Hello,

We sell model aircraft equipment online and want our own mini servo: digital, brushless, with a lead that unplugs from the case. Most of our returns are torn leads and servos that burnt out when a control surface jammed. The customer must be able to change the lead alone, and a jam must not kill the servo. We expect to sell 20,000 a year.

At 7.4 V we need 0.745 N m at stall, 0.10 s for 60° unloaded, and 0.3 N m held for any length of time. Travel must be adjustable up to 105° each side. The pushrod sits 7.5 mm from the axis and sees a peak pull of 10 kg, in any direction. Reviewers measure play at the arm, so please stay under 1.5°. Mass: 35 g at most.

It has to drop into the usual tray: a cut-out of 33.5 × 15.5 mm, with rubber grommets for 4 mm holes on a 7.5 × 39.2 mm pattern. There is 20 mm free below the tray's top face. Total height, horn and screw included, is 38 mm at most. Other customers lay the servo on its side on wing rails, with 3 mm screws 40.6 mm apart. We want to stock one version for both.

Customers' own arms fit a 25-tooth spline, 5.9 mm over the tips. The receiver takes a three-contact plug at 2.54 mm pitch, supplies 6.0 to 7.4 V, and sends pulses or serial commands.

It will meet rain and wet grass. We will not print a protection rating.

We want to sell at about 90 euros, so it should leave the works for 32 or less. The maker is a precision shop for small gears and mouldings. Its finest gear hob is module 0.3, and it cannot grind bores under 3 mm.

Regards

The designer's answer:

**What a 10 kg pull does to a 15 mm box**

Stall torque at the rod is 0.745 N m / 7.5 mm = 99 N, which is the 10 kg pull. The rod acts above the case, so it also tips the output shaft. The 33.5 × 15.5 mm cut-out allows a body of 33 × 15 mm. With 1 mm walls, the gears get a room 13 mm wide and 31 mm long. Almost everything else follows from that room.

Sixty degrees in 0.10 s is 100 rpm. The largest motor that stands upright in the case has a 12 mm can. A bought one gives 5.5 mN m. I have it wound for 24,000 rpm instead of 22,000, so that a train of about 216 : 1 turns the output at 111 rpm and leaves time for starting and drag.

**Four reductions on two pins**

Three stages would need 6 : 1 each. A module 0.3 wheel that fits the room has 41 teeth, so its pinion would have fewer than seven, which is badly undercut. Four stages work: 8:41, 10:41, 10:41 and 12:30, or 215.4 : 1. If each gear had its own pin in a row, the centre distances alone would add up to 31 mm, the whole room.

So the gears fold back and forth between two pins. The first and third gears share a centre pin 8.4 mm from the output. The second gear's pin stands 7.65 mm further on, almost exactly above the motor shaft. A moulded hood therefore covers the motor pinion and carries that pin, and the second wheel is shaped like a hat to fit over the hood.

**Teeth that this hob can cut**

Small pinions need a positive profile shift to avoid undercut, and the wheels take the same shift negatively. This also makes the wheels fit: 12.51 mm over the tips instead of 12.9 mm, which would leave 0.05 mm a side at best.

The first wheel turns at about 4,700 rpm under little load, so it is aluminium 7075. The later wheels and all three compound-gear pinions are 16MnCr5, case-hardened. The motor pinion is brass. Each of those three pinions has its teeth turned down at one end and pressed into a matching toothed hole in its wheel, so torque passes by form.

Pinion bores are too small to grind after hardening. They are reamed first, with 0.01 mm of play on the pin. The second pin is only 1.2 mm, which leaves its pinion a rim of 0.715 mm under the teeth. A 1.5 mm pin would leave less than a tooth's depth.

The centre pin carries about 74 N at its lower bush. Over 4.15 mm that bends a 1.5 mm pin at about 930 MPa, so it is a hardened roller.

**The output shaft**

At stall the last mesh carries 0.745 N m / 6 mm = 124 N, or 132 N with its radial part. The two ball bearings stand 10.15 mm apart and share this about equally. The rod adds 99 × 17.6 / 10.15 = 172 N at the upper one and 73 N at the lower. Each in its own worst direction, the upper bearing sees 238 N and the lower 138 N. The lower, 3 × 8 × 3, is rated at 179 N static. The upper, 6 × 10 × 2.5, is rated at 218 N, so it carries 238 / 218 = 1.09 times its rating. A 12 mm ring would leave half a millimetre or less of sloping roof at the case end, so I keep the 10 mm ring. At the rated load, ball and race dent by a ten-thousandth of the ball's diameter. Handbooks allow about twice that load on a slow shaft that need not run quietly.

Between the bearings the shaft narrows to 3.9 mm, because the first and third wheels pass 0.195 mm from it. About 730 N mm bends it there at 125 MPa.

Gear, shaft, spline and stop arm are one piece. A hob would cut into the arm, so the blank is metal injection moulded with its teeth. It is then turned, tapped, hardened, and ground at the journals. I estimate 620 MPa at the tooth roots at stall, still to be tested.

**Knowing the angle, and stopping**

A magnetic sensor has no wear, but the shaft ends 9.2 mm above the board, so it would need a second small board. At this price a potentiometer wins. Its long pins reach the board directly, and its split tab springs into a slot in the shaft.

It turns 135° each way and commands end at 105°, so stops belong between the two. The arm meets two ribs in the top case at 110°, pressing them with about 65 MPa at stall torque. The strength of warm, moist PA6-GF30 and the blow of a running rotor have still to be set against that. If the ribs fall short, they need steel inserts, as there is no room for a larger contact with the arm.

**One case for tray and wing**

Three mouldings in PA6-GF30 make the case. Aluminium would carry heat better, but it has twice the density. The mouldings weigh an estimated 8 g, so aluminium would push the servo past 35 g, with machining cost on top.

The top case has upright lugs for the grommets, 18 mm above the base. The middle case has four flat lugs with 3.2 mm slots for the wing rails. These would block the tray cut-out, so a groove at each root lets the customer snap them off. That cannot be undone.

At 20,000 a year, moulds pay. The middle case needs two slides for the flat lugs, while the other two mouldings open straight. Pin and bearing seats are moulded in, so the gear centres depend on the mould. The last mesh can close by 0.04 / (2 tan 20°) = 0.055 mm before it binds. First mouldings may stray by 0.09 mm, so the core pins must be measured and corrected to ±0.03 mm.

**Rain, and a lead that comes off**

A 0.5 mm cord ring seals each seam. Another ring on the output shaft sits in a gland above the upper bearing, and two 20° lead-ins carry it over the spline. The lead plugs into a three-pole socket on the board, and a silicone collar seals the socket in its window. The lead is a three-core ribbon, and no wire crosses the moving joint.

**When the surface jams**

The board limits current to the socket's 2 A. After 3 s of stall it drops to 0.60 A, enough for 0.3 N m, and goes lower while a thermistor reads over 80 °C. I estimate a jammed winding at 110 °C in 25 °C air.

At 80% efficiency the motor's full 1.91 A would give 5.5 mN m × 215.4 × 0.8 = 0.95 N m. The 2 A limit does not prevent that, so the firmware also caps the current at what 0.745 N m takes: 1.91 × 0.745 / 0.95 = 1.50 A at that efficiency, to be set by the stall test.

**Putting it together**

The middle case takes its lower bush, second pin and bearing, then grease and the output gear. The first gear slides in under the hood. The motor enters from below and is screwed from above. The second gear drops on its pin, the third rolls in from the side, and the centre pin goes down through both gears on its axis. The top case follows, guided by the shaft.

Potentiometer and board go in from below and are soldered there. The bottom cover and four long screws close the case. The cover comes off for inspection, but removing the board means unsoldering it.

**Against the brief**

- Stall torque 0.745 N m: to be tested. The motor gives it if the train passes 63%, and I expect about 80%.
- 10 kg pull in any direction: to be tested. The upper bearing sees 1.09 times its static rating, where about twice is allowed; its play must be measured after repeated peak pulls. These sums take a level pull; the thrust of a slanting rod along the shaft must be added.
- 60° in 0.10 s: to be tested. The motor's free speed gives 669°/s, or 0.090 s. Spinning up the rotor, about 6.4 g mm², with the 4.3 mN m that the current cap allows takes 6.4 × 10⁻⁹ × 2,513 / 0.0043 = 3.7 ms. At least half of that is lost, so at most 8 ms remain for drag in the train. A winding for 22,000 rpm would take 0.098 s at free speed, and the spin-up would use up nearly all of the 2 ms left. The faster winding raises the holding current from 0.55 to 0.60 A, and the current for 5.5 mN m from 1.75 to 1.91 A, still under the socket's 2 A.
- 0.3 N m held, and surviving a jam: to be tested, firmware limits included. If the thermistor passes 80 °C during the hold, the torque falls below 0.3 N m, and the motor then needs a better heat path out of the case.
- Travel ±105°: met by the mechanism, with stops at 110°; its adjustment is firmware, to be tested.
- Play under 1.5°: to be tested. Tooth thinning alone gives 0.65°; bores and moulded centres add to it.
- Mass 35 g: met, 29 g.
- Tray: met with the flat lugs snapped off flush; 33 × 15 mm in a cut-out of 33.5 × 15.5 mm, and 18 mm below the upright lugs, where 20 mm is free.
- Height 38 mm: met, 34.3 mm.
- Wing rails: the fit is met, with 3.2 mm slots 40.6 mm apart. The lug faces lie 0.2 mm inside the case's side, so a thin washer may be needed. Strength isn't shown: the grooves leave the lug roots about 1.6 mm thick, and the rod pulls with 99 N about 21.5 mm from the slots' middle. Bending and twist there must be worked out before the mould is cut, and the roots thickened if they are too weak.
- Spline, pushrod radius and receiver plug: met. The middle holes of the nylon horn lie 7.5 mm from the axis. Supply range and commands: to be tested.
- Lead changed alone: met.
- Rain and wet grass: to be tested.
- Cost of 32 euros or less: not costed, so it stays open until parts, moulds and assembly are priced. The potentiometer, moulded case, bought motor and one-piece output serve it.
- Shop limits: met. No hob is finer than 0.3, and no bore under 3 mm is ground. Hardening may move the reamed bores, so the first lot must be gauged on its pins.

design.py (build123d, millimetres) builds the pieces and their assembly, and ends with product, the parts list, where each made piece names the folder of its shop programs. Its other words: bodies: what moves as one, the first standing still; joins: how the copies of a body hold; joints: a tree, each at 0 in the pose drawn; stops: copies that meet at the end of a range; couples: gears, screws, belts and cables; cables: drawn only; order: each copy with the way it comes from, and how far; show: about six seconds of the product at work; beside: lies by the product; yearly: how many are made in a year; spec: the ratings, loads, sizes and flows of such a product; drives: what moves each axis; tools: tool points with their payload. Part 1 of 2:

FILE: design.py
"""Mini brushless servo, 33 x 15 x 27.1, with a plug-in lead.

x runs across the case, y along it (the socket faces -y), z up from the base.
The three case mouldings share the middle of the base as their origin.
"""
from math import acos, cos, degrees, pi, radians, sin, sqrt, tan

from build123d import *


# ---- Case, outside
CASE_L, CASE_W, CASE_H = 33, 15, 27.1
CORNER_R, WALL, DRAFT = 1.0, 1.0, 0.5
LOWER_SEAM, SEAM = 1.7, 16.5
SHOULDER_Z, ROOF_Z = 24.6, 26.7
ROOF_L, ROOF_W = 27.4, 13
ROOF_FOOT_L, ROOF_FOOT_Z = 29.6, 25.0
FLANK_L, FLANK_FOOT_L = 25.0, 29.0  # the roof's outline where its bevel meets the side walls
ROOF_BEVEL, EDGE_R, SEAM_BREAK = 0.8, 0.4, 0.1
OUTPUT_Y, TOWER_D = -7.5, 11.4
LABEL_W, LABEL_L, LABEL_Y, LABEL_T, LABEL_SINK = 11.6, 8.6, 5.6, 0.1, 0.2
BASE_BEVEL, BASE_BEVEL_H, RECESS_D, RECESS_H = 0.8, 1.4, 2.9, 0.7

# ---- Lugs: upright ones on the top case, flat ones on the middle case
LUG_SPAN, LUG_Z, LUG_T, LUG_EDGE_R = 45.4, 18.0, 1.8, 0.25
LUG_HOLE, LUG_PITCH, LUG_MOUTH = 4.0, (7.5, 39.2), 2.3
FLAT_SPAN, FLAT_W, FLAT_GAP = 47, 14.6, 10.8
FLAT_Z, FLAT_H, FLAT_R = 5.6, 10.6, 1.2
FLAT_SLOT, FLAT_PITCH = (8.2, 3.2), 40.6
NOTCH_Y, NOTCH_R = CASE_L / 2, 0.25  # the flat lugs snap off flush with the end walls
WINDOW_W, WINDOW_TOP, WINDOW_FLARE = 6.5, 7.0, 0.6

# ---- Case, inside
ROOM_CHAMFER, ROOM_R = 4.2, 1.5  # the room's cut corners hold the screw posts
INSIDE_R = 0.25
LOWER_INSET = 0.15  # the motor room is this much narrower on each side than the gear room
FRONT_SET = 0.75  # and this much shorter at the socket end, where its wall bears on the socket's seal
CEILING_Z, ROOF_T = 23.7, 1.1
DECK_T, MOTOR_DECK_T, FLOOR_T = 1.5, 0.8, 1.0
DECK_Z = SEAM - DECK_T  # its underside
LIP_W, LIP_H, LIP_PLAY = 0.8, 0.7, 0.05
CORD_D, GROOVE_W, GROOVE_H = 0.5, 0.66, 0.4  # 20% squeeze with the seam shut
RIB_T, LEDGE_X = 1.0, 5.5
SCREW_PITCH = (11.6, 29.6)
SCREW_D, SCREW_L, SCREW_HEAD, SCREW_HEAD_H = 1.6, 20, 2.4, 0.5  # the miniature no. 0 pan head
SCREW_FREE, SCREW_PILOT, POT_SCREW_L = 1.8, 1.3, 4
SEAT_PLAY, LEAD_IN = 0.05, 0.3

# ---- Gear train: four spur stages
FAST_MODULE, MOTOR_TEETH, PINION_TEETH, WHEEL_TEETH, FAST_SHIFT = 0.3, 8, 10, 41, 0.65
LAST_MODULE, LAST_PINION_TEETH, OUTPUT_TEETH, LAST_SHIFT = 0.4, 12, 30, 0.4
PRESSURE_ANGLE, BACKLASH = 20, 0.01  # off each tooth of the pinions
WHEEL_BACKLASH, MOULDED_BACKLASH = 0.045, 0.03  # off each tooth of the three wheels and of the output: room for the moulded centres
MOTOR_RATIO, FAST_RATIO, LAST_RATIO = WHEEL_TEETH / MOTOR_TEETH, WHEEL_TEETH / PINION_TEETH, OUTPUT_TEETH / LAST_PINION_TEETH
RATIO = MOTOR_RATIO * FAST_RATIO**2 * LAST_RATIO  # 215.4 to 1
CENTRE_Y = OUTPUT_Y + LAST_MODULE * (LAST_PINION_TEETH + OUTPUT_TEETH) / 2
MOTOR_Y = CENTRE_Y + FAST_MODULE * (MOTOR_TEETH + WHEEL_TEETH) / 2
SECOND_Y = CENTRE_Y + FAST_MODULE * (PINION_TEETH + WHEEL_TEETH) / 2
MOTOR_PINION_D, PINION_D = 3.26, 3.88  # tips turned down so that they keep a land
WHEEL_D = FAST_MODULE * (WHEEL_TEETH + 2 - 2 * FAST_SHIFT)
LAST_PINION_D = LAST_MODULE * (LAST_PINION_TEETH + 2 + 2 * LAST_SHIFT)
OUTPUT_D = LAST_MODULE * (OUTPUT_TEETH + 2 - 2 * LAST_SHIFT)
OUTPUT_ROOT_R = 0.2  # at the roots of the output's moulded teeth; the hob rounds all the others
CASE_DEPTH, HARDNESS = 0.06, 58  # of all steel teeth: a fifth of the module, HRC
STUB_D, LAST_STUB_D = 3.4, 5.0  # turned-down teeth that key a pinion in its wheel
STUB_PILOT, LAST_STUB_PILOT, STUB_CHAMFER = 2.8, 4.4, 0.1
STUB_FIT = 0.01  # a light press that only centres: the stub's flanks carry the torque
PRESS, FLOAT, GAP, WHEEL_GAP = 0.02, 0.05, 0.2, 0.3
CENTRE_FLOAT, SECOND_FLOAT = 0.25, 0.2  # end play on each pin, for stacks that stray by 0.18 and 0.12
FIRST_T, SECOND_T, THIRD_T, OUTPUT_T = 0.6, 0.8, 1.5, 2.4
FIRST_Z = SEAM + GAP
SECOND_Z = FIRST_Z + FIRST_T + WHEEL_GAP
OUTPUT_Z = SECOND_Z + SECOND_T + WHEEL_GAP
THIRD_Z = OUTPUT_Z + OUTPUT_T + WHEEL_GAP
TRAIN_TOP = THIRD_Z + THIRD_T
FIRST_PINION_L, THIRD_PINION_L = OUTPUT_Z - FLOAT - FIRST_Z, TRAIN_TOP - OUTPUT_Z
HAT_D, HAT_BORE, HAT_DEPTH, HAT_T = 8.0, 6.1, 2.4, 1.1  # the second wheel covers the hood
SECOND_PINION_Z = SECOND_Z + HAT_DEPTH
SECOND_PINION_L = TRAIN_TOP + GAP - SECOND_PINION_Z
HOOD_D, HOOD_BORE, HOOD_WINDOW, HOOD_CEILING_Z, THRUST_D = 5.8, 3.7, (5.4, 1.8), SECOND_Z + GAP / 2, 2.8
SWEEP_R = WHEEL_D / 2 + 0.15  # the room that the first wheel needs
MOTOR_PINION_Z, MOTOR_PINION_L, MOTOR_FIT = SEAM - 0.5, 1.5, 0.006
CENTRE_PIN_D, CENTRE_PIN_L = 1.5, 9.8
SECOND_PIN_D, SECOND_PIN_L, SECOND_PIN_Z = 1.2, 6.8, 18.3  # thin, to leave its pinion a rim 0.7 deep
PIN_PLAY = 0.01  # the pinions' bores are too small to grind: reamed before the quench, which moves them by 0.002
SEAT_PRESS, PIN_PRESS = 0.04, 0.015  # in the mouldings: of both bearings' outer rings, and of the second pin in the hood
BUSH_D, BUSH_L, BUSH_CHAMFER, BOSS_D = 2.8, 1.8, 0.1, 4.6
BUSH_BORE = CENTRE_PIN_D + PIN_PLAY / 2
LOWER_BUSH_Z, UPPER_BUSH_Z = FIRST_Z - FLOAT - BUSH_L, TRAIN_TOP - 2 * FLOAT + CENTRE_FLOAT
GREASE_D, GREASE_T = 8.0, 0.12

# ---- Output shaft and its bearings
# Bore, outside, width, wall of a ring. At stall the MR106 (static rating 218 N) takes 216 N from a rod along the case
# and 238 N at the worst; the 693 (179 N) takes 138 N at the worst.
UPPER_BEARING, LOWER_BEARING = (6, 10, 2.5, 0.45), (3, 8, 3, 0.65)
LOWER_BEARING_Z, BEARING_BOSS_D, RELIEF_D = SEAM - GAP - LOWER_BEARING[2], 10.2, 6.4
JOURNAL_PLAY, END_FLOAT = 0.006, 0.2  # the ground shaft slips into both inner rings; its end stack strays by 0.1
LOWER_JOURNAL_D, UPPER_JOURNAL_D = LOWER_BEARING[0] - JOURNAL_PLAY, UPPER_BEARING[0] - JOURNAL_PLAY
NECK_Z = LOWER_BEARING_Z + LOWER_BEARING[2]
NECK_D, COLLAR_D, COLLAR_T = 3.9, 6.8, 0.4  # the neck clears the first and the third wheel
COLLAR_Z, SHAFT_Z, SHAFT_TOP = CEILING_Z - END_FLOAT, LOWER_BEARING_Z - 1.0, 30.9
SPLINE_TEETH, SPLINE_D, SPLINE_ROOT, SPLINE_L = 25, 5.9, 5.4, 3.0  # the 25T standard servo spline
SHAFT_RING_D, GLAND_D, GLAND_H, SHAFT_HOLE = 0.5, 6.88, 0.6, 6.2  # 12% squeeze, 75% fill
GLAND_Z = CEILING_Z + UPPER_BEARING[2]
# The shaft ring's two lead-ins to ISO 3601-2, on the spline's end and on the journal: degrees, first diameter, edge radius
RING_LEAD, RING_LEAD_D, RING_LEAD_R = 20, 5.2, 0.5
SLOT_W, SLOT_H = 1.2, 2.0  # across the shaft's lower end, for the potentiometer's tab
ARM_L, ARM_W, ARM_TOP, STOP_RIB_L = 6.15, 2.0, COLLAR_Z - 0.15, 2.5
TRAVEL = 105  # the most that can be commanded to each side of neutral: 175% of 60 degrees
STOP_ANGLE = 110  # beyond that, and short of the potentiometer's 135

# ---- Horn
HORN_D, HORN_T, HORN_TOP = 20.6, 2.0, 33.4
HORN_HUB_D, HORN_Z, HORN_WEB = 7.8, 27.3, 1.7
HORN_HOLE, HORN_ROW, HORN_PITCH = 1.5, 7.5, 3.5
HORN_POCKET, HORN_GROOVE, HORN_GROOVE_H = 5.8, (7.1, 9.0), 1.0
HORN_RIBS, HORN_RIB_T, HORN_RING_H = 8, 0.45, 0.5
HORN_TURN = -360 / SPLINE_TEETH
HORN_SCREW_D, HORN_SCREW_PITCH, HORN_SCREW_L = 2.6, 0.45, 5
HORN_SCREW_HEAD, HORN_SCREW_HEAD_H, HORN_SCREW_FREE = 4.5, 1.7, 2.8
TAP_DRILL, TAP_L, TAP_DRILL_L = 2.15, 4.8, 5.8

# ---- Motor and potentiometer
MOTOR_D, MOTOR_L, MOTOR_CAP_D, MOTOR_CAP_H = 12, 12, 10.2, 1.2
MOTOR_Z = SEAM - MOTOR_DECK_T  # its front face
MOTOR_SHAFT_D, MOTOR_FLAT, MAGNET_D, MAGNET_L = 1.0, 0.4, 5.6, 8.0  # the flat: from the axis
MOTOR_SCREW_D, MOTOR_SCREW_L, MOTOR_SCREW_PITCH = 1.4, 2.5, 8.2
MOTOR_SCREW_HEAD, MOTOR_SCREW_FREE, MOTOR_TAP_L = 2.0, 1.5, 2.4
MOTOR_PIN_R, MOTOR_PIN_D, MOTOR_PIN_L = 4.6, 0.5, 1.9
PHASE_ANGLES, HALL_ANGLES = (225, 270, 315), (30, 60, 90, 120, 150)
PAD_D, PAD_T, PAD_HOLE, PAD_BORE = 11.6, 0.25, 0.6, 3.0  # the film on the motor's rear face, 0.35 clear of the board
POT_W, POT_H, POT_SHAFT_D = 9.6, 4.0, 2.6
POT_Z = SHAFT_Z - 0.7  # its mounting face
POT_COLLAR_D, POT_COLLAR_H, POT_EAR, POT_EAR_T, POT_POST_W = 3.6, 0.4, 6.4, 0.5, 3.4
POT_PIN_Y, POT_PIN_PITCH, POT_PIN_D, POT_PIN_L = -1.1, 2.0, 0.5, 5.8  # long enough to pass the board
TAB_TOP, TAB_SLIT, TAB_PLAY, TAB_GRIP = SHAFT_Z + SLOT_H - LEAD_IN, 0.4, 0.04, 0.06  # a split tab, whose beads spring against the slot

# ---- Board, socket and lead
BOARD_T, BOARD_Z, BOARD_INSET = 0.8, 2.3, 0.3
BOARD_TOP = BOARD_Z + BOARD_T
BOARD_HOLE, BOARD_PLAY, BOARD_FRONT = 0.8, 0.1, -13.4
SOCKET_W, SOCKET_H, SOCKET_L, SOCKET_Y = 6.3, 3.8, 6.0, -16.4  # three poles at 1.5 pitch, ZH type
SOCKET_WALL, SOCKET_DEPTH, SOCKET_PITCH = 0.55, 4.2, 1.5
SOCKET_PIN_D, SOCKET_PIN_Z, SOCKET_LEG = 0.5, 2.3, 5.2
KEY_W, KEY_H, KEY_L = 5.7, 0.7, 2.0
SEAL_Y, SEAL_L, SEAL_T, SEAL_R = -15.35, 1.85, 0.55, 0.5  # the collar round the socket, as fitted
SEAL_SQUEEZE, SEAL_GRIP = 0.1, 0.05  # into the case and on the socket: 21% in all
PLUG_W, PLUG_H, PLUG_L = 5.1, 2.6, 4.2
FLANGE_W, FLANGE_H, FLANGE_L = 6.2, 3.2, 0.8
PLUG_AT, PLUG_TURN = (-1.3, -28.5, 0), 5
RECEIVER_W, RECEIVER_H, RECEIVER_L, RECEIVER_PITCH = 7.9, 2.6, 14, 2.54  # J-type receiver plug
CORE_D, CORE_END = 1.1, 1.0
PLUG_CAVITY, RECEIVER_CAVITY, RECEIVER_PIN = (1.15, 1.3), (1.6, 1.6), 0.64
COIL_AT, COIL_R, COIL_PITCH, COIL_TURNS = (-11, -100), 7.6, 3.6, 4.5

BELOW = (Align.CENTER, Align.CENTER, Align.MAX)
ABOVE = (Align.CENTER, Align.CENTER, Align.MIN)


def level(z):
    return Plane.XY.offset(z)


def polar(r, angle):
    return r * cos(radians(angle)), r * sin(radians(angle))


def drafted(height):
    """How far a wall leans in over this height."""
    return height * tan(radians(DRAFT))


def case_outline(inset=0.0):
    with BuildSketch(mode=Mode.PRIVATE) as outline:
        RectangleRounded(CASE_W - 2 * inset, CASE_L - 2 * inset, CORNER_R - inset)
    return outline.sketch


def room_outline(inset=0.0, front=0.0):
    """The room inside the walls: an octagon that passes inside the four case screws, cut short by front at the socket end."""
    with BuildSketch(mode=Mode.PRIVATE) as outline:
        Rectangle(CASE_W - 2 * (WALL + inset), CASE_L - 2 * (WALL + inset))
        chamfer(outline.vertices(), ROOM_CHAMFER - inset * (2 - sqrt(2)))
        if front:
            add(behind(WALL + inset + front - CASE_L / 2), mode=Mode.INTERSECT)
        fillet(outline.vertices(), ROOM_R - inset)
    return outline.sketch


def behind(y):
    """All of the case's plan that lies beyond y."""
    with BuildSketch(mode=Mode.PRIVATE) as plan:
        with Locations((0, y)):
            Rectangle(CASE_W, CASE_L, align=(Align.CENTER, Align.MIN))
    return plan.sketch


def room(inset, mouth_z, end_z, front=0.0):
    """The drafted hollow of a case moulding, rounded at its closed end."""
    with BuildPart(mode=Mode.PRIVATE) as hollow:
        extrude(level(mouth_z) * room_outline(inset, front), end_z - mouth_z, taper=DRAFT)
        fillet(hollow.edges().group_by(Axis.Z)[-1 if end_z > mouth_z else 0], INSIDE_R)
    return hollow.part


def band(inset, width, front=0.0):
    """A strip of this width that follows the room, inward from the inset."""
    return room_outline(inset, front) - room_outline(inset + width, front)


def seat(d, mouth_z, end_z, lead=LEAD_IN):
    """A bore on the z axis, with a lead-in at its mouth."""
    way = 1 if end_z > mouth_z else -1
    with BuildPart(mode=Mode.PRIVATE) as bore:
        with BuildSketch(Plane.XZ):
            Polygon((0, mouth_z), (d / 2 + lead, mouth_z), (d / 2, mouth_z + way * lead), (d / 2, end_z), (0, end_z), align=None)
        revolve(axis=Axis.Z)
    return bore.part


def window_outline(top, play=0.0):
    """The socket's window seen from outside, up to top: it flares from the socket down to the lower seam."""
    half, edge = WINDOW_W / 2 - play, WINDOW_W / 2 - play + drafted(WINDOW_TOP - BOARD_TOP)
    side = [(edge + WINDOW_FLARE, LOWER_SEAM), (edge, min(top, BOARD_TOP)), *[(half, top)] * (top > BOARD_TOP)]
    with BuildSketch(mode=Mode.PRIVATE) as outline:
        Polygon(*side, *[(-x, z) for x, z in reversed(side)], align=None)
    return outline.sketch


def seal_outline(grow=0.0):
    """The pocket behind the window that takes the socket's seal, seen from outside."""
    low, high = LOWER_SEAM - grow, BOARD_TOP + SOCKET_H + SEAL_T + grow
    with BuildSketch(mode=Mode.PRIVATE) as outline:
        with Locations((0, low)):
            Trapezoid(SOCKET_W + 2 * (SEAL_T + grow + drafted(high - low)), high - low, 90 - DRAFT, align=(Align.CENTER, Align.MIN))
        fillet(outline.vertices().group_by(Axis.Y)[-1], SEAL_R + grow)
    return outline.sketch


def gear_outline(module, teeth, shift, tip_d, root_d=None, backlash=BACKLASH):
    """Involute spur teeth, the first of them on +x."""
    alpha, pitch_r = radians(PRESSURE_ANGLE), module * teeth / 2
    base_r, tip_r = pitch_r * cos(alpha), tip_d / 2
    root_r = root_d / 2 if root_d else pitch_r - module * (1.25 - shift)
    foot_r = max(base_r, root_r)
    thickness = module * (pi / 2 + 2 * shift * tan(alpha)) - backlash

    def half_angle(r):
        roll = acos(min(1, base_r / r))
        return degrees(thickness / (2 * pitch_r) + tan(alpha) - alpha - tan(roll) + roll)

    radii, pitch = (foot_r, (foot_r + tip_r) / 2, tip_r), 360 / teeth
    rising = [polar(r, -half_angle(r)) for r in radii]
    falling = [polar(r, half_angle(r)) for r in reversed(radii)]
    start, end = half_angle(foot_r), pitch - half_angle(foot_r)
    with BuildSketch(mode=Mode.PRIVATE) as outline:
        with BuildLine(mode=Mode.PRIVATE) as tooth:
            ThreePointArc(*rising)
            ThreePointArc(rising[-1], (tip_r, 0), falling[0])
            ThreePointArc(*falling)
            ThreePointArc(polar(root_r, start), polar(root_r, pitch / 2), polar(root_r, end))
            if foot_r > root_r:
                Line(polar(foot_r, start), polar(root_r, start))
                Line(polar(root_r, end), polar(foot_r, end))
        make_face([edge.rotate(Axis.Z, k * pitch) for k in range(teeth) for edge in tooth.edges()])
    return outline.sketch


def motor_pinion_outline():
    return gear_outline(FAST_MODULE, MOTOR_TEETH, FAST_SHIFT, MOTOR_PINION_D)


def pinion_outline(tip_d=PINION_D, root_d=None):
    return gear_outline(FAST_MODULE, PINION_TEETH, FAST_SHIFT, tip_d, root_d)


def last_pinion_outline(tip_d=LAST_PINION_D, root_d=None):
    return gear_outline(LAST_MODULE, LAST_PINION_TEETH, LAST_SHIFT, tip_d, root_d)


def wheel_outline():
    return gear_outline(FAST_MODULE, WHEEL_TEETH, -FAST_SHIFT, WHEEL_D, backlash=WHEEL_BACKLASH)


def spline_outline():
    """The output's serration, the first tooth on +x."""
    pitch = 360 / SPLINE_TEETH
    tooth = ((SPLINE_ROOT, -0.38), (SPLINE_D, -0.12), (SPLINE_D, 0.12), (SPLINE_ROOT, 0.38))
    with BuildSketch(mode=Mode.PRIVATE) as outline:
        Polygon(*[polar(d / 2, (k + part) * pitch) for k in range(SPLINE_TEETH) for d, part in tooth], align=None)
    return outline.sketch


# ---- Case and horn

def roof_profile(x, edge_z, foot_l, foot_z, top_l, top_z):
    """The top case seen from the side: shoulders, sloping ends and roof."""
    half = [(CASE_L / 2, LUG_Z), (CASE_L / 2, edge_z), (foot_l / 2, foot_z), (top_l / 2, top_z)]
    with BuildSketch(Plane.YZ.offset(x), mode=Mode.PRIVATE) as profile:
        Polygon(*half, *[(-y, z) for y, z in reversed(half)], align=None)
        fillet([v for v in profile.vertices() if v.Y > LUG_Z + LUG_T], EDGE_R)
    return profile.sketch


def upright_lugs():
    """One plate for both ends, each with two open holes for the grommets."""
    with BuildPart(mode=Mode.PRIVATE) as lugs:
        with BuildSketch(level(LUG_Z)):
            RectangleRounded(CASE_W, LUG_SPAN, CORNER_R)
        extrude(amount=LUG_T)
        fillet(lugs.edges().group_by(Axis.Z)[-1], LUG_EDGE_R)
        with BuildSketch(level(LUG_Z)):
            with GridLocations(*LUG_PITCH, 2, 2):
                Circle(LUG_HOLE / 2)
            with GridLocations(LUG_PITCH[0], LUG_SPAN, 2, 2):
                Rectangle(LUG_MOUTH, LUG_SPAN - LUG_PITCH[1])
        extrude(amount=LUG_T, mode=Mode.SUBTRACT)
    return lugs.part


def make_top_case():
    crown = (SHOULDER_Z, ROOF_FOOT_L, ROOF_FOOT_Z, ROOF_L, ROOF_Z)
    flank = (SHOULDER_Z - EDGE_R / 2, FLANK_FOOT_L, SHOULDER_Z, FLANK_L, ROOF_Z - ROOF_BEVEL)
    lug_top, thrust_z = LUG_Z + LUG_T, SECOND_PINION_Z + SECOND_PINION_L - FLOAT + SECOND_FLOAT
    boss_z = TRAIN_TOP + WHEEL_GAP
    with BuildPart() as case:
        # Roof with bevelled sides, trimmed to the drafted walls
        loft([roof_profile(-CASE_W / 2, *flank), roof_profile(-ROOF_W / 2, *crown),
              roof_profile(ROOF_W / 2, *crown), roof_profile(CASE_W / 2, *flank)], ruled=True)
        extrude(level(lug_top) * case_outline(), CASE_H - lug_top, taper=DRAFT, mode=Mode.INTERSECT)
        # Skirt, and the upright lugs, blended into the end walls
        extrude(level(SEAM) * case_outline(), lug_top - SEAM)
        chamfer(case.edges().group_by(Axis.Z)[0], SEAM_BREAK)
        add(upright_lugs())
        for back, down in [(0, LUG_T), *[polar(EDGE_R, angle) for angle in (90, 60, 30, 0)]]:
            with BuildSketch(level(lug_top + EDGE_R - down)):
                RectangleRounded(CASE_W - FLOAT, CASE_L + 2 * (EDGE_R - back) - FLOAT, CORNER_R)
        loft(ruled=True)
        # Output ring and label recess
        with Locations((0, OUTPUT_Y, ROOF_Z)):
            Cylinder(TOWER_D / 2, CASE_H - ROOF_Z, align=ABOVE)
        chamfer(case.edges().group_by(Axis.Z)[-1], GAP)
        with BuildSketch(level(ROOF_Z)):
            with Locations((0, LABEL_Y)):
                RectangleRounded(LABEL_W + GAP, LABEL_L + GAP, EDGE_R)
        extrude(amount=-LABEL_SINK, mode=Mode.SUBTRACT)
        # Gear room, cored out round the two pin bosses
        add(room(0, SEAM, CEILING_Z), mode=Mode.SUBTRACT)
        with BuildSketch(level(CEILING_Z)) as coring:
            add(room_outline(0.6))
            Rectangle(CASE_W, ROOF_L - 2 * GAP, mode=Mode.INTERSECT)
            with Locations((0, OUTPUT_Y + UPPER_BEARING[1] / 2 + ROOF_T)):
                Rectangle(CASE_W, CASE_L, align=(Align.CENTER, Align.MAX), mode=Mode.SUBTRACT)
            with Locations((0, CENTRE_Y), (0, SECOND_Y)):
                Circle(BOSS_D / 2, mode=Mode.SUBTRACT)
            Rectangle(RIB_T, CASE_L, mode=Mode.SUBTRACT)
        extrude(amount=ROOF_Z - ROOF_T - CEILING_Z, mode=Mode.SUBTRACT)
        with Locations((0, SECOND_Y, thrust_z)):
            Cylinder(THRUST_D / 2, CEILING_Z - thrust_z, align=ABOVE)
            add(seat(SECOND_PIN_D + PIN_PLAY, 0, SECOND_PIN_Z + SECOND_PIN_L + LEAD_IN - thrust_z), mode=Mode.SUBTRACT)
        with Locations((0, CENTRE_Y, boss_z)):
            Cylinder(BOSS_D / 2, CEILING_Z - boss_z, align=ABOVE)
            add(seat(BUSH_D - PRESS, 0, UPPER_BUSH_Z + BUSH_L - boss_z, GAP), mode=Mode.SUBTRACT)
        # Bearing seat, and behind it the shaft ring's gland, which a lip closes above and the bearing below
        with Locations((0, OUTPUT_Y)):
            add(seat(UPPER_BEARING[1] - SEAT_PRESS, CEILING_Z, GLAND_Z, GAP), mode=Mode.SUBTRACT)
            add(seat(GLAND_D, GLAND_Z, GLAND_Z + GLAND_H, GAP / 2), mode=Mode.SUBTRACT)
            Cylinder(SHAFT_HOLE / 2, CASE_H, align=ABOVE, mode=Mode.SUBTRACT)
        # Two ribs that the output's stop arm meets, clear of the bearing and the third wheel
        with BuildSketch(level(THIRD_Z)):
            for side in (1, -1):
                with Locations(Location((0, OUTPUT_Y), -90 + side * STOP_ANGLE)):
                    with Locations((0, side * (ARM_W + STOP_RIB_L) / 2)):
                        Rectangle(CASE_W, STOP_RIB_L, align=(Align.MIN, Align.CENTER))
            add(room_outline(-GAP), mode=Mode.INTERSECT)
            with Locations((0, OUTPUT_Y)):
                Circle(UPPER_BEARING[1] / 2 + GAP, mode=Mode.SUBTRACT)
            with Locations((0, CENTRE_Y)):
                Circle(WHEEL_D / 2 + WHEEL_GAP, mode=Mode.SUBTRACT)
        extrude(amount=CEILING_Z - THIRD_Z)
        # Pilot holes for the case screws
        with Locations(level(SEAM)):
            with GridLocations(*SCREW_PITCH, 2, 2):
                Cylinder(SCREW_PILOT / 2, RECESS_H + SCREW_L + 0.8 - SEAM, align=ABOVE, mode=Mode.SUBTRACT)
                Cone(SCREW_FREE / 2, SCREW_PILOT / 2, 0.3, align=ABOVE, mode=Mode.SUBTRACT)
    return case.part


def flat_lug_gap():
    """The space between the flat lugs, which widens downward by the draft."""
    with BuildPart(mode=Mode.PRIVATE) as gap:
        with BuildSketch(Plane.XZ):
            Trapezoid(FLAT_GAP + 2 * drafted(SEAM), SEAM, 90 - DRAFT, align=(Align.CENTER, Align.MIN))
        extrude(amount=FLAT_SPAN, both=True)
    return gap.part


def hood_window():
    """The motor pinion's room under the hood, open toward the first wheel. It passes through the deck, so that the mould's core can form it."""
    with BuildSketch(mode=Mode.PRIVATE) as window:
        with Locations((0, CENTRE_Y + SWEEP_R)):
            Rectangle(*HOOD_WINDOW, align=(Align.CENTER, Align.MAX))
        with Locations((0, MOTOR_Y)):
            Circle(HOOD_BORE / 2)
    return window.sketch


def make_middle_case():
    can_top = MOTOR_Z - MOTOR_CAP_H
    rib_y, post_y = MOTOR_Y - MOTOR_D / 2 - RIB_T, OUTPUT_Y + POT_W / 2 + SEAT_PLAY
    with BuildPart() as case:
        # Flat lugs, each with a slot, and a groove at its root
        with BuildSketch(Plane.YZ):
            with Locations((0, FLAT_Z + FLAT_H / 2)):
                RectangleRounded(FLAT_SPAN, FLAT_H, FLAT_R)
                with GridLocations(FLAT_PITCH, 0, 2, 1):
                    SlotOverall(*FLAT_SLOT, rotation=90, mode=Mode.SUBTRACT)
        extrude(amount=FLAT_W / 2, both=True)
        fillet([edge for face in case.faces().filter_by(Plane.YZ) for edge in face.edges()], EDGE_R)
        add(flat_lug_gap(), mode=Mode.SUBTRACT)
        with GridLocations(FLAT_W, 2 * NOTCH_Y, 2, 2):
            Cylinder(NOTCH_R, SEAM, align=ABOVE, mode=Mode.SUBTRACT)
        # Walls and deck
        extrude(level(SEAM) * case_outline(), LOWER_SEAM - SEAM, taper=DRAFT)
        chamfer(case.edges().group_by(Axis.Z)[0], SEAM_BREAK)
        add(room(LOWER_INSET, LOWER_SEAM, DECK_Z, FRONT_SET), mode=Mode.SUBTRACT)
        # Motor pocket: a thicker deck and a cross rib
        extrude(level(can_top) * (room_outline() & behind(rib_y)), DECK_Z - can_top)
        with BuildSketch(level(DECK_Z)):
            with Locations((0, rib_y + RIB_T / 2 - GAP / 2)):
                Rectangle(CASE_W - WALL, RIB_T)
        extrude(amount=WINDOW_TOP - DECK_Z, taper=DRAFT)
        with Locations((0, CENTRE_Y, DECK_Z)):
            Cylinder(BOSS_D / 2, DECK_Z - LOWER_BUSH_Z + MOTOR_DECK_T, align=BELOW)
        with Locations((0, MOTOR_Y, can_top)):
            Cylinder(MOTOR_D / 2 + SEAT_PLAY, MOTOR_CAP_H, align=BELOW, mode=Mode.SUBTRACT)
            Cylinder((MOTOR_CAP_D + SEAT_PLAY) / 2, MOTOR_CAP_H, align=ABOVE, mode=Mode.SUBTRACT)
            with GridLocations(MOTOR_SCREW_PITCH, 0, 2, 1):
                Cylinder(MOTOR_SCREW_FREE / 2, SEAM - can_top, align=ABOVE, mode=Mode.SUBTRACT)
        # Ribs whose ends are the board's ledges
        with BuildSketch(level(DECK_Z)):
            for y in (OUTPUT_Y, rib_y + RIB_T / 2 - GAP / 2):
                with Locations((0, y)):
                    with GridLocations(2 * LEDGE_X + RIB_T, 0, 2, 1):
                        Rectangle(RIB_T + 2 * GAP, RIB_T + GAP)
            with Locations((0, CASE_L / 2 - WALL - GAP)):
                Rectangle(RIB_T + GAP, RIB_T + 2 * GAP)
        extrude(amount=BOARD_TOP - DECK_Z, taper=DRAFT)
        # Boss that holds the lower bearing from above and the potentiometer from below
        with BuildSketch(level(DECK_Z)):
            with Locations((0, OUTPUT_Y)):
                Circle(BEARING_BOSS_D / 2)
        extrude(amount=POT_Z - DECK_Z, taper=DRAFT)
        with Locations((0, OUTPUT_Y)):
            add(seat(LOWER_BEARING[1] - SEAT_PRESS, SEAM, LOWER_BEARING_Z), mode=Mode.SUBTRACT)
            add(seat(POT_COLLAR_D + SEAT_PLAY, POT_Z, LOWER_BEARING_Z, GAP), mode=Mode.SUBTRACT)
        with Locations((0, OUTPUT_Y, LOWER_BEARING_Z)):
            Cylinder(RELIEF_D / 2, LEAD_IN, align=BELOW, mode=Mode.SUBTRACT)
        # Two keys and a screw post for the potentiometer
        with BuildSketch(level(DECK_Z)):
            with Locations((0, OUTPUT_Y)):
                with GridLocations(POT_W + SEAT_PLAY + RIB_T, 0, 2, 1):
                    Rectangle(RIB_T, RIB_T)
        extrude(amount=POT_Z - POT_H / 2 - DECK_Z)
        with BuildSketch(level(DECK_Z)):
            with Locations((0, post_y)):
                Rectangle(POT_POST_W, rib_y + GAP - post_y, align=(Align.CENTER, Align.MIN))
        extrude(amount=POT_Z - POT_H + POT_EAR_T - DECK_Z, taper=DRAFT)
        with Locations((0, OUTPUT_Y + POT_EAR, POT_Z - POT_H + POT_EAR_T)):
            add(seat(SCREW_PILOT, 0, POT_SCREW_L + 1, GAP), mode=Mode.SUBTRACT)
        # Seal groove and locating lip. The first wheel slides in past the lip at +x and stops against it at -x
        extrude(level(SEAM) * band(LIP_PLAY - GROOVE_W, GROOVE_W), -GROOVE_H, mode=Mode.SUBTRACT)
        with BuildSketch(level(SEAM)):
            add(band(LIP_PLAY, LIP_W))
            with Locations((0, CENTRE_Y)):
                Rectangle(CASE_W, 2 * SWEEP_R, align=(Align.MIN, Align.CENTER), mode=Mode.SUBTRACT)
                Rectangle(CASE_W, 2 * sqrt(SWEEP_R**2 - (CASE_W / 2 - WALL - LIP_PLAY - LIP_W) ** 2), mode=Mode.SUBTRACT)
        extrude(amount=LIP_H)
        chamfer(case.faces().filter_by(Plane.XY).group_by(Axis.Z)[-1].edges(), 0.15)
        with Locations((0, CENTRE_Y)):
            add(seat(BUSH_D - PRESS, SEAM, LOWER_BUSH_Z, GAP), mode=Mode.SUBTRACT)
        # Hood over the motor pinion: it carries the second pin and opens toward the first wheel
        with Locations((0, SECOND_Y, SEAM)):
            Cylinder(HOOD_D / 2, SECOND_PINION_Z - GAP - SEAM, align=ABOVE)
            Cylinder(THRUST_D / 2, SECOND_PINION_Z - FLOAT - SEAM, align=ABOVE)
        extrude(level(MOTOR_Z) * hood_window(), HOOD_CEILING_Z - MOTOR_Z, mode=Mode.SUBTRACT)
        with Locations((0, SECOND_Y)):
            add(seat(SECOND_PIN_D - PIN_PRESS, SECOND_PINION_Z - FLOAT, SECOND_PIN_Z, GAP), mode=Mode.SUBTRACT)
        # Socket window, open toward the lower seam, and behind it the pocket for the socket's seal
        extrude(Plane.XZ.offset(CASE_L / 2) * window_outline(WINDOW_TOP), CASE_L / 2 + SEAL_Y, dir=(0, 1, 0), mode=Mode.SUBTRACT)
        extrude(Plane.XZ.offset(FLOAT - SEAL_Y) * seal_outline(), SEAL_L + 2 * FLOAT, dir=(0, 1, 0), mode=Mode.SUBTRACT)
        # Drafted holes for the case screws
        with GridLocations(*SCREW_PITCH, 2, 2):
            Cone(SCREW_D / 2 + FLOAT + drafted(SEAM), SCREW_D / 2 + FLOAT, SEAM, align=ABOVE, mode=Mode.SUBTRACT)
    return case.part


def make_bottom_cover():
    inset = drafted(SEAM - LOWER_SEAM)
    lip_inset, lip_top = LOWER_INSET + LIP_PLAY, BOARD_Z - BOARD_PLAY
    with BuildPart() as cover:
        extrude(level(BASE_BEVEL_H) * case_outline(inset), LOWER_SEAM - BASE_BEVEL_H)
        with BuildSketch():
            RectangleRounded(CASE_W - 2 * (inset + BASE_BEVEL), CASE_L - 2 * (inset + BASE_BEVEL), EDGE_R)
        with BuildSketch(level(BASE_BEVEL_H)):
            add(case_outline(inset))
        loft(ruled=True)
        # Corner recesses for the screw heads
        with BuildSketch():
            with GridLocations(SCREW_PITCH[0] + RECESS_D, SCREW_PITCH[1] + RECESS_D, 2, 2):
                RectangleRounded(2 * RECESS_D, 2 * RECESS_D, RECESS_D / 2)
        extrude(amount=RECESS_H, mode=Mode.SUBTRACT)
        with GridLocations(*SCREW_PITCH, 2, 2):
            Cylinder(SCREW_FREE / 2, LOWER_SEAM, align=ABOVE, mode=Mode.SUBTRACT)
        # Seal groove, which passes under the socket's seal, and the lip that locates the cover and backs the board
        extrude(level(LOWER_SEAM) * band(lip_inset - GROOVE_W, GROOVE_W, FRONT_SET), -GROOVE_H, mode=Mode.SUBTRACT)
        extrude(level(LOWER_SEAM) * (room_outline(lip_inset) & behind(BOARD_FRONT + 2 * FLOAT)), lip_top - LOWER_SEAM)
        chamfer(cover.edges().group_by(Axis.Z)[-1], 0.15)
        add(room(lip_inset + LIP_W, BOARD_Z, FLOOR_T, FRONT_SET), mode=Mode.SUBTRACT)
        # Tongue that closes the window under the socket
        extrude(Plane.XZ.offset(CASE_L / 2 - inset) * window_outline(BOARD_TOP - 2 * FLOAT, SEAT_PLAY), CASE_L / 2 - inset + SEAL_Y - FLOAT, dir=(0, 1, 0))
    return cover.part


def make_horn():
    """Origin: the hub's underside."""
    top, shaft_end = HORN_TOP - HORN_Z, SHAFT_TOP - HORN_Z
    inner, outer = (d / 2 for d in HORN_GROOVE)
    with BuildPart(mode=Mode.PRIVATE) as rib:
        with BuildSketch(Plane.XZ):
            Polygon((inner - FLOAT, -HORN_GROOVE_H), (outer + FLOAT, -HORN_GROOVE_H), (outer + FLOAT, 0), (inner - FLOAT, HORN_RING_H), align=None)
        extrude(amount=HORN_RIB_T / 2, both=True)
    with BuildPart() as horn:
        Cone(HORN_HUB_D / 2 - drafted(top - HORN_T), HORN_HUB_D / 2, top - HORN_T, align=ABOVE)
        with Locations((0, 0, top)):
            Cylinder(HORN_D / 2, HORN_T, align=BELOW)
        fillet(horn.edges().group_by(Axis.Z)[-1], 0.15)
        fillet(horn.edges().filter_by(GeomType.CIRCLE).group_by(Axis.Z)[1].sort_by(SortBy.RADIUS)[0], EDGE_R)
        # Four rows of three pushrod holes
        with BuildSketch(level(top)):
            with PolarLocations(HORN_ROW, 4):
                with GridLocations(0, HORN_PITCH, 1, 3):
                    Circle(HORN_HOLE / 2)
        extrude(amount=-HORN_T, mode=Mode.SUBTRACT)
        # A groove round the screw's pocket, whose raised ring is tied to the disc by sloping ribs
        with BuildSketch(level(top)):
            Circle(outer)
            Circle(inner, mode=Mode.SUBTRACT)
        extrude(amount=-HORN_GROOVE_H, mode=Mode.SUBTRACT)
        with Locations((0, 0, top)):
            Cylinder(inner, HORN_RING_H, align=ABOVE)
            with PolarLocations(0, HORN_RIBS):
                add(rib.part)
        with Locations((0, 0, top + HORN_RING_H)):
            CounterBoreHole(HORN_SCREW_FREE / 2, HORN_POCKET / 2, top + HORN_RING_H - shaft_end - HORN_WEB)
        # Splined socket behind a lead-in
        extrude(level(shaft_end) * spline_outline(), -SPLINE_L + GAP, mode=Mode.SUBTRACT)
        Cylinder((UPPER_BEARING[0] + GAP) / 2, shaft_end - SPLINE_L + GAP, align=ABOVE, mode=Mode.SUBTRACT)
    return horn.part



def ring_lead(small_d, large_d):
    """The length in which a lead-in of the shaft ring widens from one diameter to the other."""
    return (large_d - small_d) / 2 / tan(radians(RING_LEAD))


def splined_end():
    """The end of the output shaft. Its teeth rise from one lead-in and run out on the journal's, so the shaft ring meets no step. Origin: its top face."""
    length = SPLINE_L + ring_lead(SPLINE_ROOT, UPPER_JOURNAL_D)
    with BuildPart(mode=Mode.PRIVATE) as end:
        extrude(spline_outline(), -length)
        Cone(RING_LEAD_D / 2 + length * tan(radians(RING_LEAD)), RING_LEAD_D / 2, length, align=BELOW, mode=Mode.INTERSECT)
    return end.part


def drive_slot():
    """Across the shaft's lower end, along x, with a lead-in that finds the potentiometer's tab."""
    side = [(SLOT_W / 2 + LEAD_IN, 0), (SLOT_W / 2, LEAD_IN), (SLOT_W / 2, SLOT_H)]
    with BuildPart(mode=Mode.PRIVATE) as slot:
        with BuildSketch(Plane.YZ):
            Polygon(*side, *[(-y, z) for y, z in reversed(side)], align=None)
        extrude(amount=NECK_D, both=True)
    return slot.part


def output_wheel():
    """The output's teeth, with the stop arm that stands on them along +x."""
    with BuildPart(mode=Mode.PRIVATE) as wheel:
        with BuildSketch(level(OUTPUT_Z - SHAFT_Z)) as teeth:
            add(gear_outline(LAST_MODULE, OUTPUT_TEETH, -LAST_SHIFT, OUTPUT_D, backlash=MOULDED_BACKLASH))
            fillet(teeth.vertices().sort_by_distance((0, 0, 0))[:2 * OUTPUT_TEETH], OUTPUT_ROOT_R)
        extrude(amount=OUTPUT_T)
        with BuildSketch(level(ARM_TOP - SHAFT_Z)):
            Rectangle(ARM_L, ARM_W, align=(Align.MIN, Align.CENTER))
        extrude(amount=OUTPUT_Z + OUTPUT_T - ARM_TOP)
    return wheel.part


def make_output_gear():
    """Origin: the shaft's lower end. The neck stands on the lower bearing; the collar lies under the upper one."""
    shoulder, collar, top = (z - SHAFT_Z for z in (NECK_Z, COLLAR_Z, SHAFT_TOP))
    lower_r, upper_r = LOWER_JOURNAL_D / 2, UPPER_JOURNAL_D / 2
    journal_end = top - SPLINE_L - ring_lead(SPLINE_ROOT, UPPER_JOURNAL_D)
    lead_start = journal_end + ring_lead(RING_LEAD_D, UPPER_JOURNAL_D)
    with BuildPart() as output:
        add(output_wheel())
        with BuildSketch(Plane.XZ) as shaft:
            Polygon((0, 0), (lower_r - LEAD_IN / 2, 0), (lower_r, LEAD_IN), (lower_r, shoulder), (NECK_D / 2, shoulder),
                    (NECK_D / 2, collar - COLLAR_T), (COLLAR_D / 2, collar - COLLAR_T), (COLLAR_D / 2, collar), (upper_r, collar),
                    (upper_r, journal_end), (RING_LEAD_D / 2, lead_start), (0, lead_start), align=None)
            fillet(shaft.vertices().sort_by_distance((upper_r, journal_end))[0], RING_LEAD_R)
        revolve(axis=Axis.Z)
        with Locations((0, 0, top)):
            add(splined_end())
        add(drive_slot(), mode=Mode.SUBTRACT)
        # Thread for the horn screw
        with Locations((0, 0, top)):
            Cylinder(HORN_SCREW_D / 2, TAP_L, align=BELOW, mode=Mode.SUBTRACT)
            Cylinder(TAP_DRILL / 2, TAP_DRILL_L, align=BELOW, mode=Mode.SUBTRACT)
    return output.part


def motor_pinion_hole():
    """A light press on the motor shaft, with the flat toward +x."""
    with BuildSketch(mode=Mode.PRIVATE) as hole:
        Circle((MOTOR_SHAFT_D - MOTOR_FIT) / 2)
        with Locations((MOTOR_FLAT, 0)):
            Rectangle(MOTOR_SHAFT_D, MOTOR_SHAFT_D, align=(Align.MIN, Align.CENTER), mode=Mode.SUBTRACT)
    return hole.sketch


def make_motor_pinion():
    with BuildPart() as pinion:
        extrude(motor_pinion_outline() - motor_pinion_hole(), MOTOR_PINION_L)
    return pinion.part


def keyed_pinion(outline, stub_d, stub_l, length, bore):
    """A pinion that runs on a pin. Origin: the end whose teeth are turned down."""
    with BuildPart(mode=Mode.PRIVATE) as pinion:
        extrude(outline(stub_d), stub_l)
        Cone(stub_d / 2 - STUB_CHAMFER, stub_d / 2 - STUB_CHAMFER + stub_l, stub_l, align=ABOVE, mode=Mode.INTERSECT)
        extrude(level(stub_l) * outline(), length - stub_l)
        add(bore, mode=Mode.SUBTRACT)
    return pinion.part


def make_first_pinion():
    return keyed_pinion(pinion_outline, STUB_D, FIRST_T, FIRST_PINION_L, seat(CENTRE_PIN_D + PIN_PLAY, FIRST_PINION_L, 0))


def make_second_pinion():
    return keyed_pinion(pinion_outline, STUB_D, HAT_T, SECOND_PINION_L, seat(SECOND_PIN_D + PIN_PLAY, 0, SECOND_PINION_L))


def make_third_pinion():
    return keyed_pinion(last_pinion_outline, LAST_STUB_D, THIRD_T, THIRD_PINION_L, seat(CENTRE_PIN_D + PIN_PLAY, 0, THIRD_PINION_L))


def stub_hole():
    return pinion_outline(STUB_D - STUB_FIT, STUB_PILOT)


def last_stub_hole():
    return last_pinion_outline(LAST_STUB_D - STUB_FIT, LAST_STUB_PILOT)


def make_first_wheel():
    with BuildPart() as wheel:
        extrude(wheel_outline() - stub_hole(), FIRST_T)
    return wheel.part


def make_second_wheel():
    with BuildPart() as wheel:
        extrude(wheel_outline(), SECOND_T)
        Cylinder(HAT_D / 2, HAT_DEPTH + HAT_T, align=ABOVE)
        chamfer(wheel.edges().group_by(Axis.Z)[-1], GAP)
        Cylinder(HAT_BORE / 2, HAT_DEPTH, align=ABOVE, mode=Mode.SUBTRACT)
        extrude(level(HAT_DEPTH) * stub_hole(), HAT_T, mode=Mode.SUBTRACT)
    return wheel.part


def make_third_wheel():
    with BuildPart() as wheel:
        extrude(wheel_outline() - last_stub_hole(), THIRD_T)
    return wheel.part


def make_pin_bush():
    """Origin: the end that lies in the case. The other end has the pin's lead-in and bears the gears' thrust."""
    with BuildPart() as bush:
        Cylinder(BUSH_D / 2, BUSH_L, align=ABOVE)
        chamfer(bush.edges().filter_by(GeomType.CIRCLE), BUSH_CHAMFER)
        add(seat(BUSH_BORE, BUSH_L, 0), mode=Mode.SUBTRACT)
    return bush.part


def motor_pins(angles):
    return [polar(MOTOR_PIN_R, angle) for angle in angles]


def board_holes():
    """Where the socket's legs, the potentiometer's pins and the motor's pins go through the board."""
    return {"socket": [(k * SOCKET_PITCH, SOCKET_Y + SOCKET_LEG) for k in (-1, 0, 1)],
            "sensor": [(k * POT_PIN_PITCH, OUTPUT_Y + POT_PIN_Y) for k in (-1, 0, 1)],
            "motor": [(x, MOTOR_Y + y) for x, y in motor_pins(PHASE_ANGLES + HALL_ANGLES)]}


def board_outline(inset=0.0):
    """It ends behind the socket's seal."""
    return room_outline(BOARD_INSET + inset) & behind(BOARD_FRONT + inset)


def make_board():
    with BuildPart() as board:
        with BuildSketch():
            add(board_outline())
            with Locations(*[hole for group in board_holes().values() for hole in group]):
                Circle(BOARD_HOLE / 2, mode=Mode.SUBTRACT)
        extrude(amount=BOARD_T)
    return board.part


def make_insulating_pad():
    """Self-adhesive film between the motor's steel can and the board, threaded on the motor's pins."""
    with BuildPart() as pad:
        with BuildSketch():
            Circle(PAD_D / 2)
            Circle(PAD_BORE / 2, mode=Mode.SUBTRACT)
            with Locations(*motor_pins(PHASE_ANGLES + HALL_ANGLES)):
                Circle(PAD_HOLE / 2, mode=Mode.SUBTRACT)
        extrude(amount=PAD_T)
    return pad.part


def make_socket_seal():
    """A dry rubber collar, lying on its back. It covers the socket's key slots, and its foot bears on the lower seal."""
    with BuildPart() as seal:
        with BuildSketch():
            add(seal_outline(SEAL_SQUEEZE))
            with Locations((0, BOARD_TOP + SOCKET_H / 2)):
                Rectangle(SOCKET_W - 2 * SEAL_GRIP, SOCKET_H - 2 * SEAL_GRIP, mode=Mode.SUBTRACT)
        extrude(amount=SEAL_L)
    return seal.part


def label_outline():
    with BuildSketch(mode=Mode.PRIVATE) as outline:
        RectangleRounded(LABEL_W, LABEL_L, 0.5)
    return outline.sketch


def make_label():
    with BuildPart() as label:
        extrude(label_outline(), LABEL_T)
    return label.part


# ---- Bought parts

def make_motor_stator():
    """Can, winding and end caps. Origin: the front face."""
    with BuildPart() as stator:
        Cylinder(MOTOR_CAP_D / 2, MOTOR_CAP_H, align=BELOW)
        with Locations((0, 0, -MOTOR_CAP_H)):
            Cylinder(MOTOR_D / 2, MOTOR_L - MOTOR_CAP_H, align=BELOW)
        chamfer(stator.edges().group_by(Axis.Z)[-1] + stator.edges().group_by(Axis.Z)[0], GAP)
        with Locations((0, 0, -MOTOR_L / 2)):
            Cylinder(MAGNET_D / 2 + GAP, MAGNET_L + 2 * FLOAT, mode=Mode.SUBTRACT)
        Hole(MOTOR_SHAFT_D / 2 + PRESS)
        with GridLocations(MOTOR_SCREW_PITCH, 0, 2, 1):
            Hole(MOTOR_SCREW_D / 2, MOTOR_TAP_L)
        with Locations(level(-MOTOR_L)):
            with Locations(*motor_pins(PHASE_ANGLES + HALL_ANGLES)):
                Cylinder(MOTOR_PIN_D / 2, MOTOR_PIN_L, align=BELOW)
    return stator.part


def make_motor_rotor():
    """The shaft ends flush with the rear cap, where an anvil backs it while the pinion is pressed on."""
    shoulder = MOTOR_PINION_Z - MOTOR_Z
    with BuildPart() as rotor:
        with Locations((0, 0, -MOTOR_L)):
            Cylinder(MOTOR_SHAFT_D / 2, MOTOR_L + shoulder + MOTOR_PINION_L, align=ABOVE)
        chamfer(rotor.edges().group_by(Axis.Z)[-1], FLOAT)
        with Locations((MOTOR_FLAT, 0, shoulder)):
            Box(MOTOR_SHAFT_D, MOTOR_SHAFT_D, MOTOR_PINION_L, align=(Align.MIN, Align.CENTER, Align.MIN), mode=Mode.SUBTRACT)
        with Locations((0, 0, -MOTOR_L / 2)):
            Cylinder(MAGNET_D / 2, MAGNET_L)
    return rotor.part

def make_pot_body():
    """Origin: the mounting face. The ear points to +y; three pointed pins reach down through the board."""
    with BuildPart() as body:
        with BuildSketch():
            RectangleRounded(POT_W, POT_W, 2.0)
        extrude(amount=-POT_H)
        Cylinder(POT_COLLAR_D / 2, POT_COLLAR_H, align=ABOVE)
        with BuildSketch(level(-POT_H)):
            with Locations((0, POT_EAR / 2)):
                SlotCenterToCenter(POT_EAR, SCREW_HEAD, rotation=90)
            with Locations((0, POT_EAR)):
                Circle(SCREW_FREE / 2, mode=Mode.SUBTRACT)
        extrude(amount=POT_EAR_T)
        with Locations((0, POT_PIN_Y, -POT_H)):
            with GridLocations(POT_PIN_PITCH, 0, 3, 1):
                Cylinder(POT_PIN_D / 2, POT_PIN_L, align=BELOW)
        chamfer(body.edges().group_by(Axis.Z)[0], GAP)
        with Locations((0, 0, -POT_H / 2)):
            Cylinder(POT_SHAFT_D / 2 + PRESS, POT_H, align=ABOVE, mode=Mode.SUBTRACT)
            Cylinder(POT_W / 2 - WALL, 1 + FLOAT, mode=Mode.SUBTRACT)
    return body.part


def make_pot_shaft():
    """Wiper disc and shaft. Its tab is pointed and split, with a bead on each leaf that takes up the play in the output's slot."""
    root, top, leaf, bead = POT_COLLAR_H, TAB_TOP - POT_Z, (SLOT_W - TAB_PLAY) / 2, (SLOT_W + TAB_GRIP) / 2
    side = [(leaf, root), (leaf, top - 3 * LEAD_IN), (bead, top - 2 * LEAD_IN), (bead, top - LEAD_IN), (bead - LEAD_IN, top)]
    with BuildPart() as shaft:
        with BuildSketch(Plane.XZ):
            Polygon(*side, *[(-x, z) for x, z in reversed(side)], align=None)
            with Locations((0, root)):
                Rectangle(TAB_SLIT, top, align=(Align.CENTER, Align.MIN), mode=Mode.SUBTRACT)
        extrude(amount=POT_SHAFT_D, both=True)
        Cylinder(POT_SHAFT_D / 2, top, align=ABOVE, mode=Mode.INTERSECT)
        with Locations((0, 0, -POT_H / 2)):
            Cylinder(POT_W / 2 - WALL - GAP, 1)
            Cylinder(POT_SHAFT_D / 2, root + POT_H / 2, align=ABOVE)
    return shaft.part


def make_bearing_ring(bore, outside, width):
    with BuildPart() as ring:
        Cylinder(outside / 2, width, align=ABOVE)
        Hole(bore / 2)
        chamfer(ring.edges().filter_by(GeomType.CIRCLE), 0.08)
    return ring.part


def make_inner_ring(bore, outside, width, wall):
    return make_bearing_ring(bore, bore + 2 * wall, width)


def make_outer_ring(bore, outside, width, wall):
    """With the balls and their cage, which stand back from the faces."""
    with BuildPart() as ring:
        add(make_bearing_ring(outside - 2 * wall, outside, width))
        with BuildSketch(level(GAP)):
            Circle(outside / 2 - GAP)
            Circle(bore / 2 + wall + PRESS, mode=Mode.SUBTRACT)
        extrude(amount=width - 2 * GAP)
    return ring.part


def make_roller(d, length):
    with BuildPart() as roller:
        Cylinder(d / 2, length, align=ABOVE)
        chamfer(roller.edges().filter_by(GeomType.CIRCLE), 0.12)
    return roller.part


def make_cross_screw(d, length, head_d, head_h):
    """Pan head with a cross recess. Origin: under the head."""
    with BuildPart(mode=Mode.PRIVATE) as recess:
        with BuildSketch():
            with PolarLocations(0, 2, angular_range=180):
                Rectangle(head_d, 0.15 * head_d)
            RegularPolygon(0.24 * head_d, 4)
        extrude(amount=head_h)
        Cone(0.08 * head_d, 0.36 * head_d, head_h, align=ABOVE, mode=Mode.INTERSECT)
    with BuildPart() as screw:
        Cylinder(head_d / 2, head_h, align=ABOVE)
        fillet(screw.edges().group_by(Axis.Z)[-1], 0.6 * head_h)
        Cylinder(d / 2, length, align=BELOW)
        chamfer(screw.edges().group_by(Axis.Z)[0], 0.12 * d)
        add(recess.part, mode=Mode.SUBTRACT)
    return screw.part


def make_shaft_ring():
    with BuildPart() as ring:
        Torus((UPPER_BEARING[0] + GLAND_D) / 4, SHAFT_RING_D / 2)
    return ring.part


def make_seam_seal(inset, front=0.0):
    """An O-ring laid in a seam's groove."""
    path = room_outline(inset + LIP_PLAY - GROOVE_W / 2, front).face().outer_wire()
    with BuildPart() as seal:
        with BuildSketch(Plane(path @ 0, z_dir=path % 0)):
            Circle(CORD_D / 2)
        sweep(path=path)
    return seal.part


def make_grease():
    """The store round the centre pin's foot. The film on all teeth, both pins, the thrust faces and the shaft ring isn't drawn"""
    with BuildPart() as grease:
        Cylinder(GREASE_D / 2, GREASE_T, align=ABOVE)
        Hole(BUSH_D / 2 + LEAD_IN)
    return grease.part


def socket_pin_path():
    return [(SOCKET_WALL * 2, SOCKET_PIN_Z), (SOCKET_LEG, SOCKET_PIN_Z), (SOCKET_LEG, -BOARD_T - 0.6)]


def make_socket_pin():
    with BuildPart() as pin:
        with BuildLine(Plane.YZ) as path:
            FilletPolyline(*socket_pin_path(), radius=SOCKET_PIN_D)
        with BuildSketch(Plane(path.line @ 0, z_dir=path.line % 0)):
            Circle(SOCKET_PIN_D / 2)
        sweep()
    return pin.part


def make_socket_housing():
    """Origin: the lower edge of its mouth."""
    front = (Align.CENTER, Align.MIN, Align.MIN)
    pin = make_socket_pin()
    with BuildPart() as housing:
        Box(SOCKET_W, SOCKET_L, SOCKET_H, align=front)
        with Locations((0, 0, SOCKET_WALL)):
            Box(SOCKET_W - 2 * SOCKET_WALL, SOCKET_DEPTH, SOCKET_H - 2 * SOCKET_WALL, align=front, mode=Mode.SUBTRACT)
        with Locations((0, 0, SOCKET_H - SOCKET_WALL - KEY_H)):
            Box(SOCKET_W, KEY_L, KEY_H, align=front, mode=Mode.SUBTRACT)
            Box(KEY_W + 2 * FLOAT, SOCKET_DEPTH, KEY_H, align=front, mode=Mode.SUBTRACT)
        with GridLocations(SOCKET_PITCH * 1.7, 0, 2, 1):
            Box(SOCKET_PITCH, KEY_L, GAP, align=front, mode=Mode.SUBTRACT)
        with GridLocations(SOCKET_PITCH, 0, 3, 1):
            add(pin, mode=Mode.SUBTRACT)
    return housing.part


PLUG_CORE_Z = SOCKET_PIN_Z - SOCKET_WALL - FLOAT


def make_lead_plug():
    """Origin: under the face that the cores leave; it plugs in along +y."""
    front = (Align.CENTER, Align.MIN, Align.MIN)
    with BuildPart() as plug:
        Box(PLUG_W, FLANGE_L + PLUG_L, PLUG_H, align=front)
        chamfer(plug.edges().group_by(Axis.Y)[-1], GAP)
        Box(FLANGE_W, FLANGE_L, FLANGE_H, align=front)
        with Locations((0, FLANGE_L, PLUG_H - KEY_H + 2 * FLOAT)):
            Box(KEY_W, PLUG_L - EDGE_R, KEY_H - 2 * FLOAT, align=front)
        with BuildSketch(Plane.XZ):
            with Locations((0, PLUG_CORE_Z)):
                with GridLocations(SOCKET_PITCH, 0, 3, 1):
                    Rectangle(*PLUG_CAVITY)
        extrude(amount=-PLUG_L, mode=Mode.SUBTRACT)
        with BuildSketch(Plane.XZ):
            with Locations((0, PLUG_CORE_Z)):
                with GridLocations(SOCKET_PITCH, 0, 3, 1):
                    Circle(SOCKET_PIN_D / 2 + 2 * FLOAT)
        extrude(amount=-FLANGE_L - PLUG_L, mode=Mode.SUBTRACT)
    return plug.part


def make_receiver_plug():
    """Origin: under the face that the cores leave; it plugs in along +y."""
    with BuildPart() as plug:
        Box(RECEIVER_W, RECEIVER_L, RECEIVER_H, align=(Align.CENTER, Align.MIN, Align.MIN))
        chamfer(plug.edges().filter_by(Axis.Y).group_by(Axis.Z)[-1], 0.5)
        with Locations((RECEIVER_W / 2, RECEIVER_L, 0)):
            Box(1.0, RECEIVER_L * 0.7, 0.8, align=(Align.MIN, Align.MAX, Align.MIN))
        for depth, size in ((RECEIVER_L - WALL, RECEIVER_CAVITY), (RECEIVER_L, (1.0, 1.0))):
            with BuildSketch(Plane.XZ):
                with Locations((0, RECEIVER_H / 2)):
                    with GridLocations(RECEIVER_PITCH, 0, 3, 1):
                        Rectangle(*size)
            extrude(amount=-depth, mode=Mode.SUBTRACT)
        with Locations((0, RECEIVER_L * 0.6, RECEIVER_H)):
            with GridLocations(RECEIVER_PITCH, 0, 3, 1):
                Box(1.2, 2.5, RECEIVER_H / 2, align=BELOW, mode=Mode.SUBTRACT)
    return plug.part


def make_crimp_contact(section, length, pin):
    """A box contact that takes a pin at its front. Origin: where its core is crimped on"""
    with BuildPart() as contact:
        with BuildSketch(Plane.XZ):
            Rectangle(*section)
        extrude(amount=-length)
        with BuildSketch(Plane.XZ.offset(-length)):
            Rectangle(pin, pin)
        extrude(amount=0.75 * length, mode=Mode.SUBTRACT)
    return contact.part


# ---- Where things stand

def meshed(turn, teeth, mate_teeth, toward):
    """How a gear is turned to mesh with one that is turned so and sees it in the direction toward."""
    return (toward + 180 + (180 - teeth * (turn - toward)) / mate_teeth) % 360


OUTPUT_TURN = -90  # at neutral the stop arm points at the socket end
THIRD_TURN = meshed(OUTPUT_TURN, OUTPUT_TEETH, LAST_PINION_TEETH, 90)
SECOND_TURN = meshed(THIRD_TURN, WHEEL_TEETH, PINION_TEETH, 90)
FIRST_TURN = meshed(SECOND_TURN, WHEEL_TEETH, PINION_TEETH, -90)
MOTOR_TURN = meshed(FIRST_TURN, WHEEL_TEETH, MOTOR_TEETH, 90)
FLIP = Location((0, 0, 0), (180, 0, 0))
PLUG_PLACE = Location(PLUG_AT, PLUG_TURN)
COIL_END_X = COIL_AT[0] + COIL_PITCH * COIL_TURNS
RECEIVER_PLACE = Location((COIL_END_X, COIL_AT[1] + 2 * COIL_R, 0))


def on_axis(y, z, turn=0):
    return Location((0, y, z), turn)


def plug_pole(k):
    return PLUG_PLACE * Location((k * SOCKET_PITCH, CORE_END, PLUG_CORE_Z))


def receiver_pole(k):
    return RECEIVER_PLACE * Location((k * RECEIVER_PITCH, CORE_END, RECEIVER_H / 2))
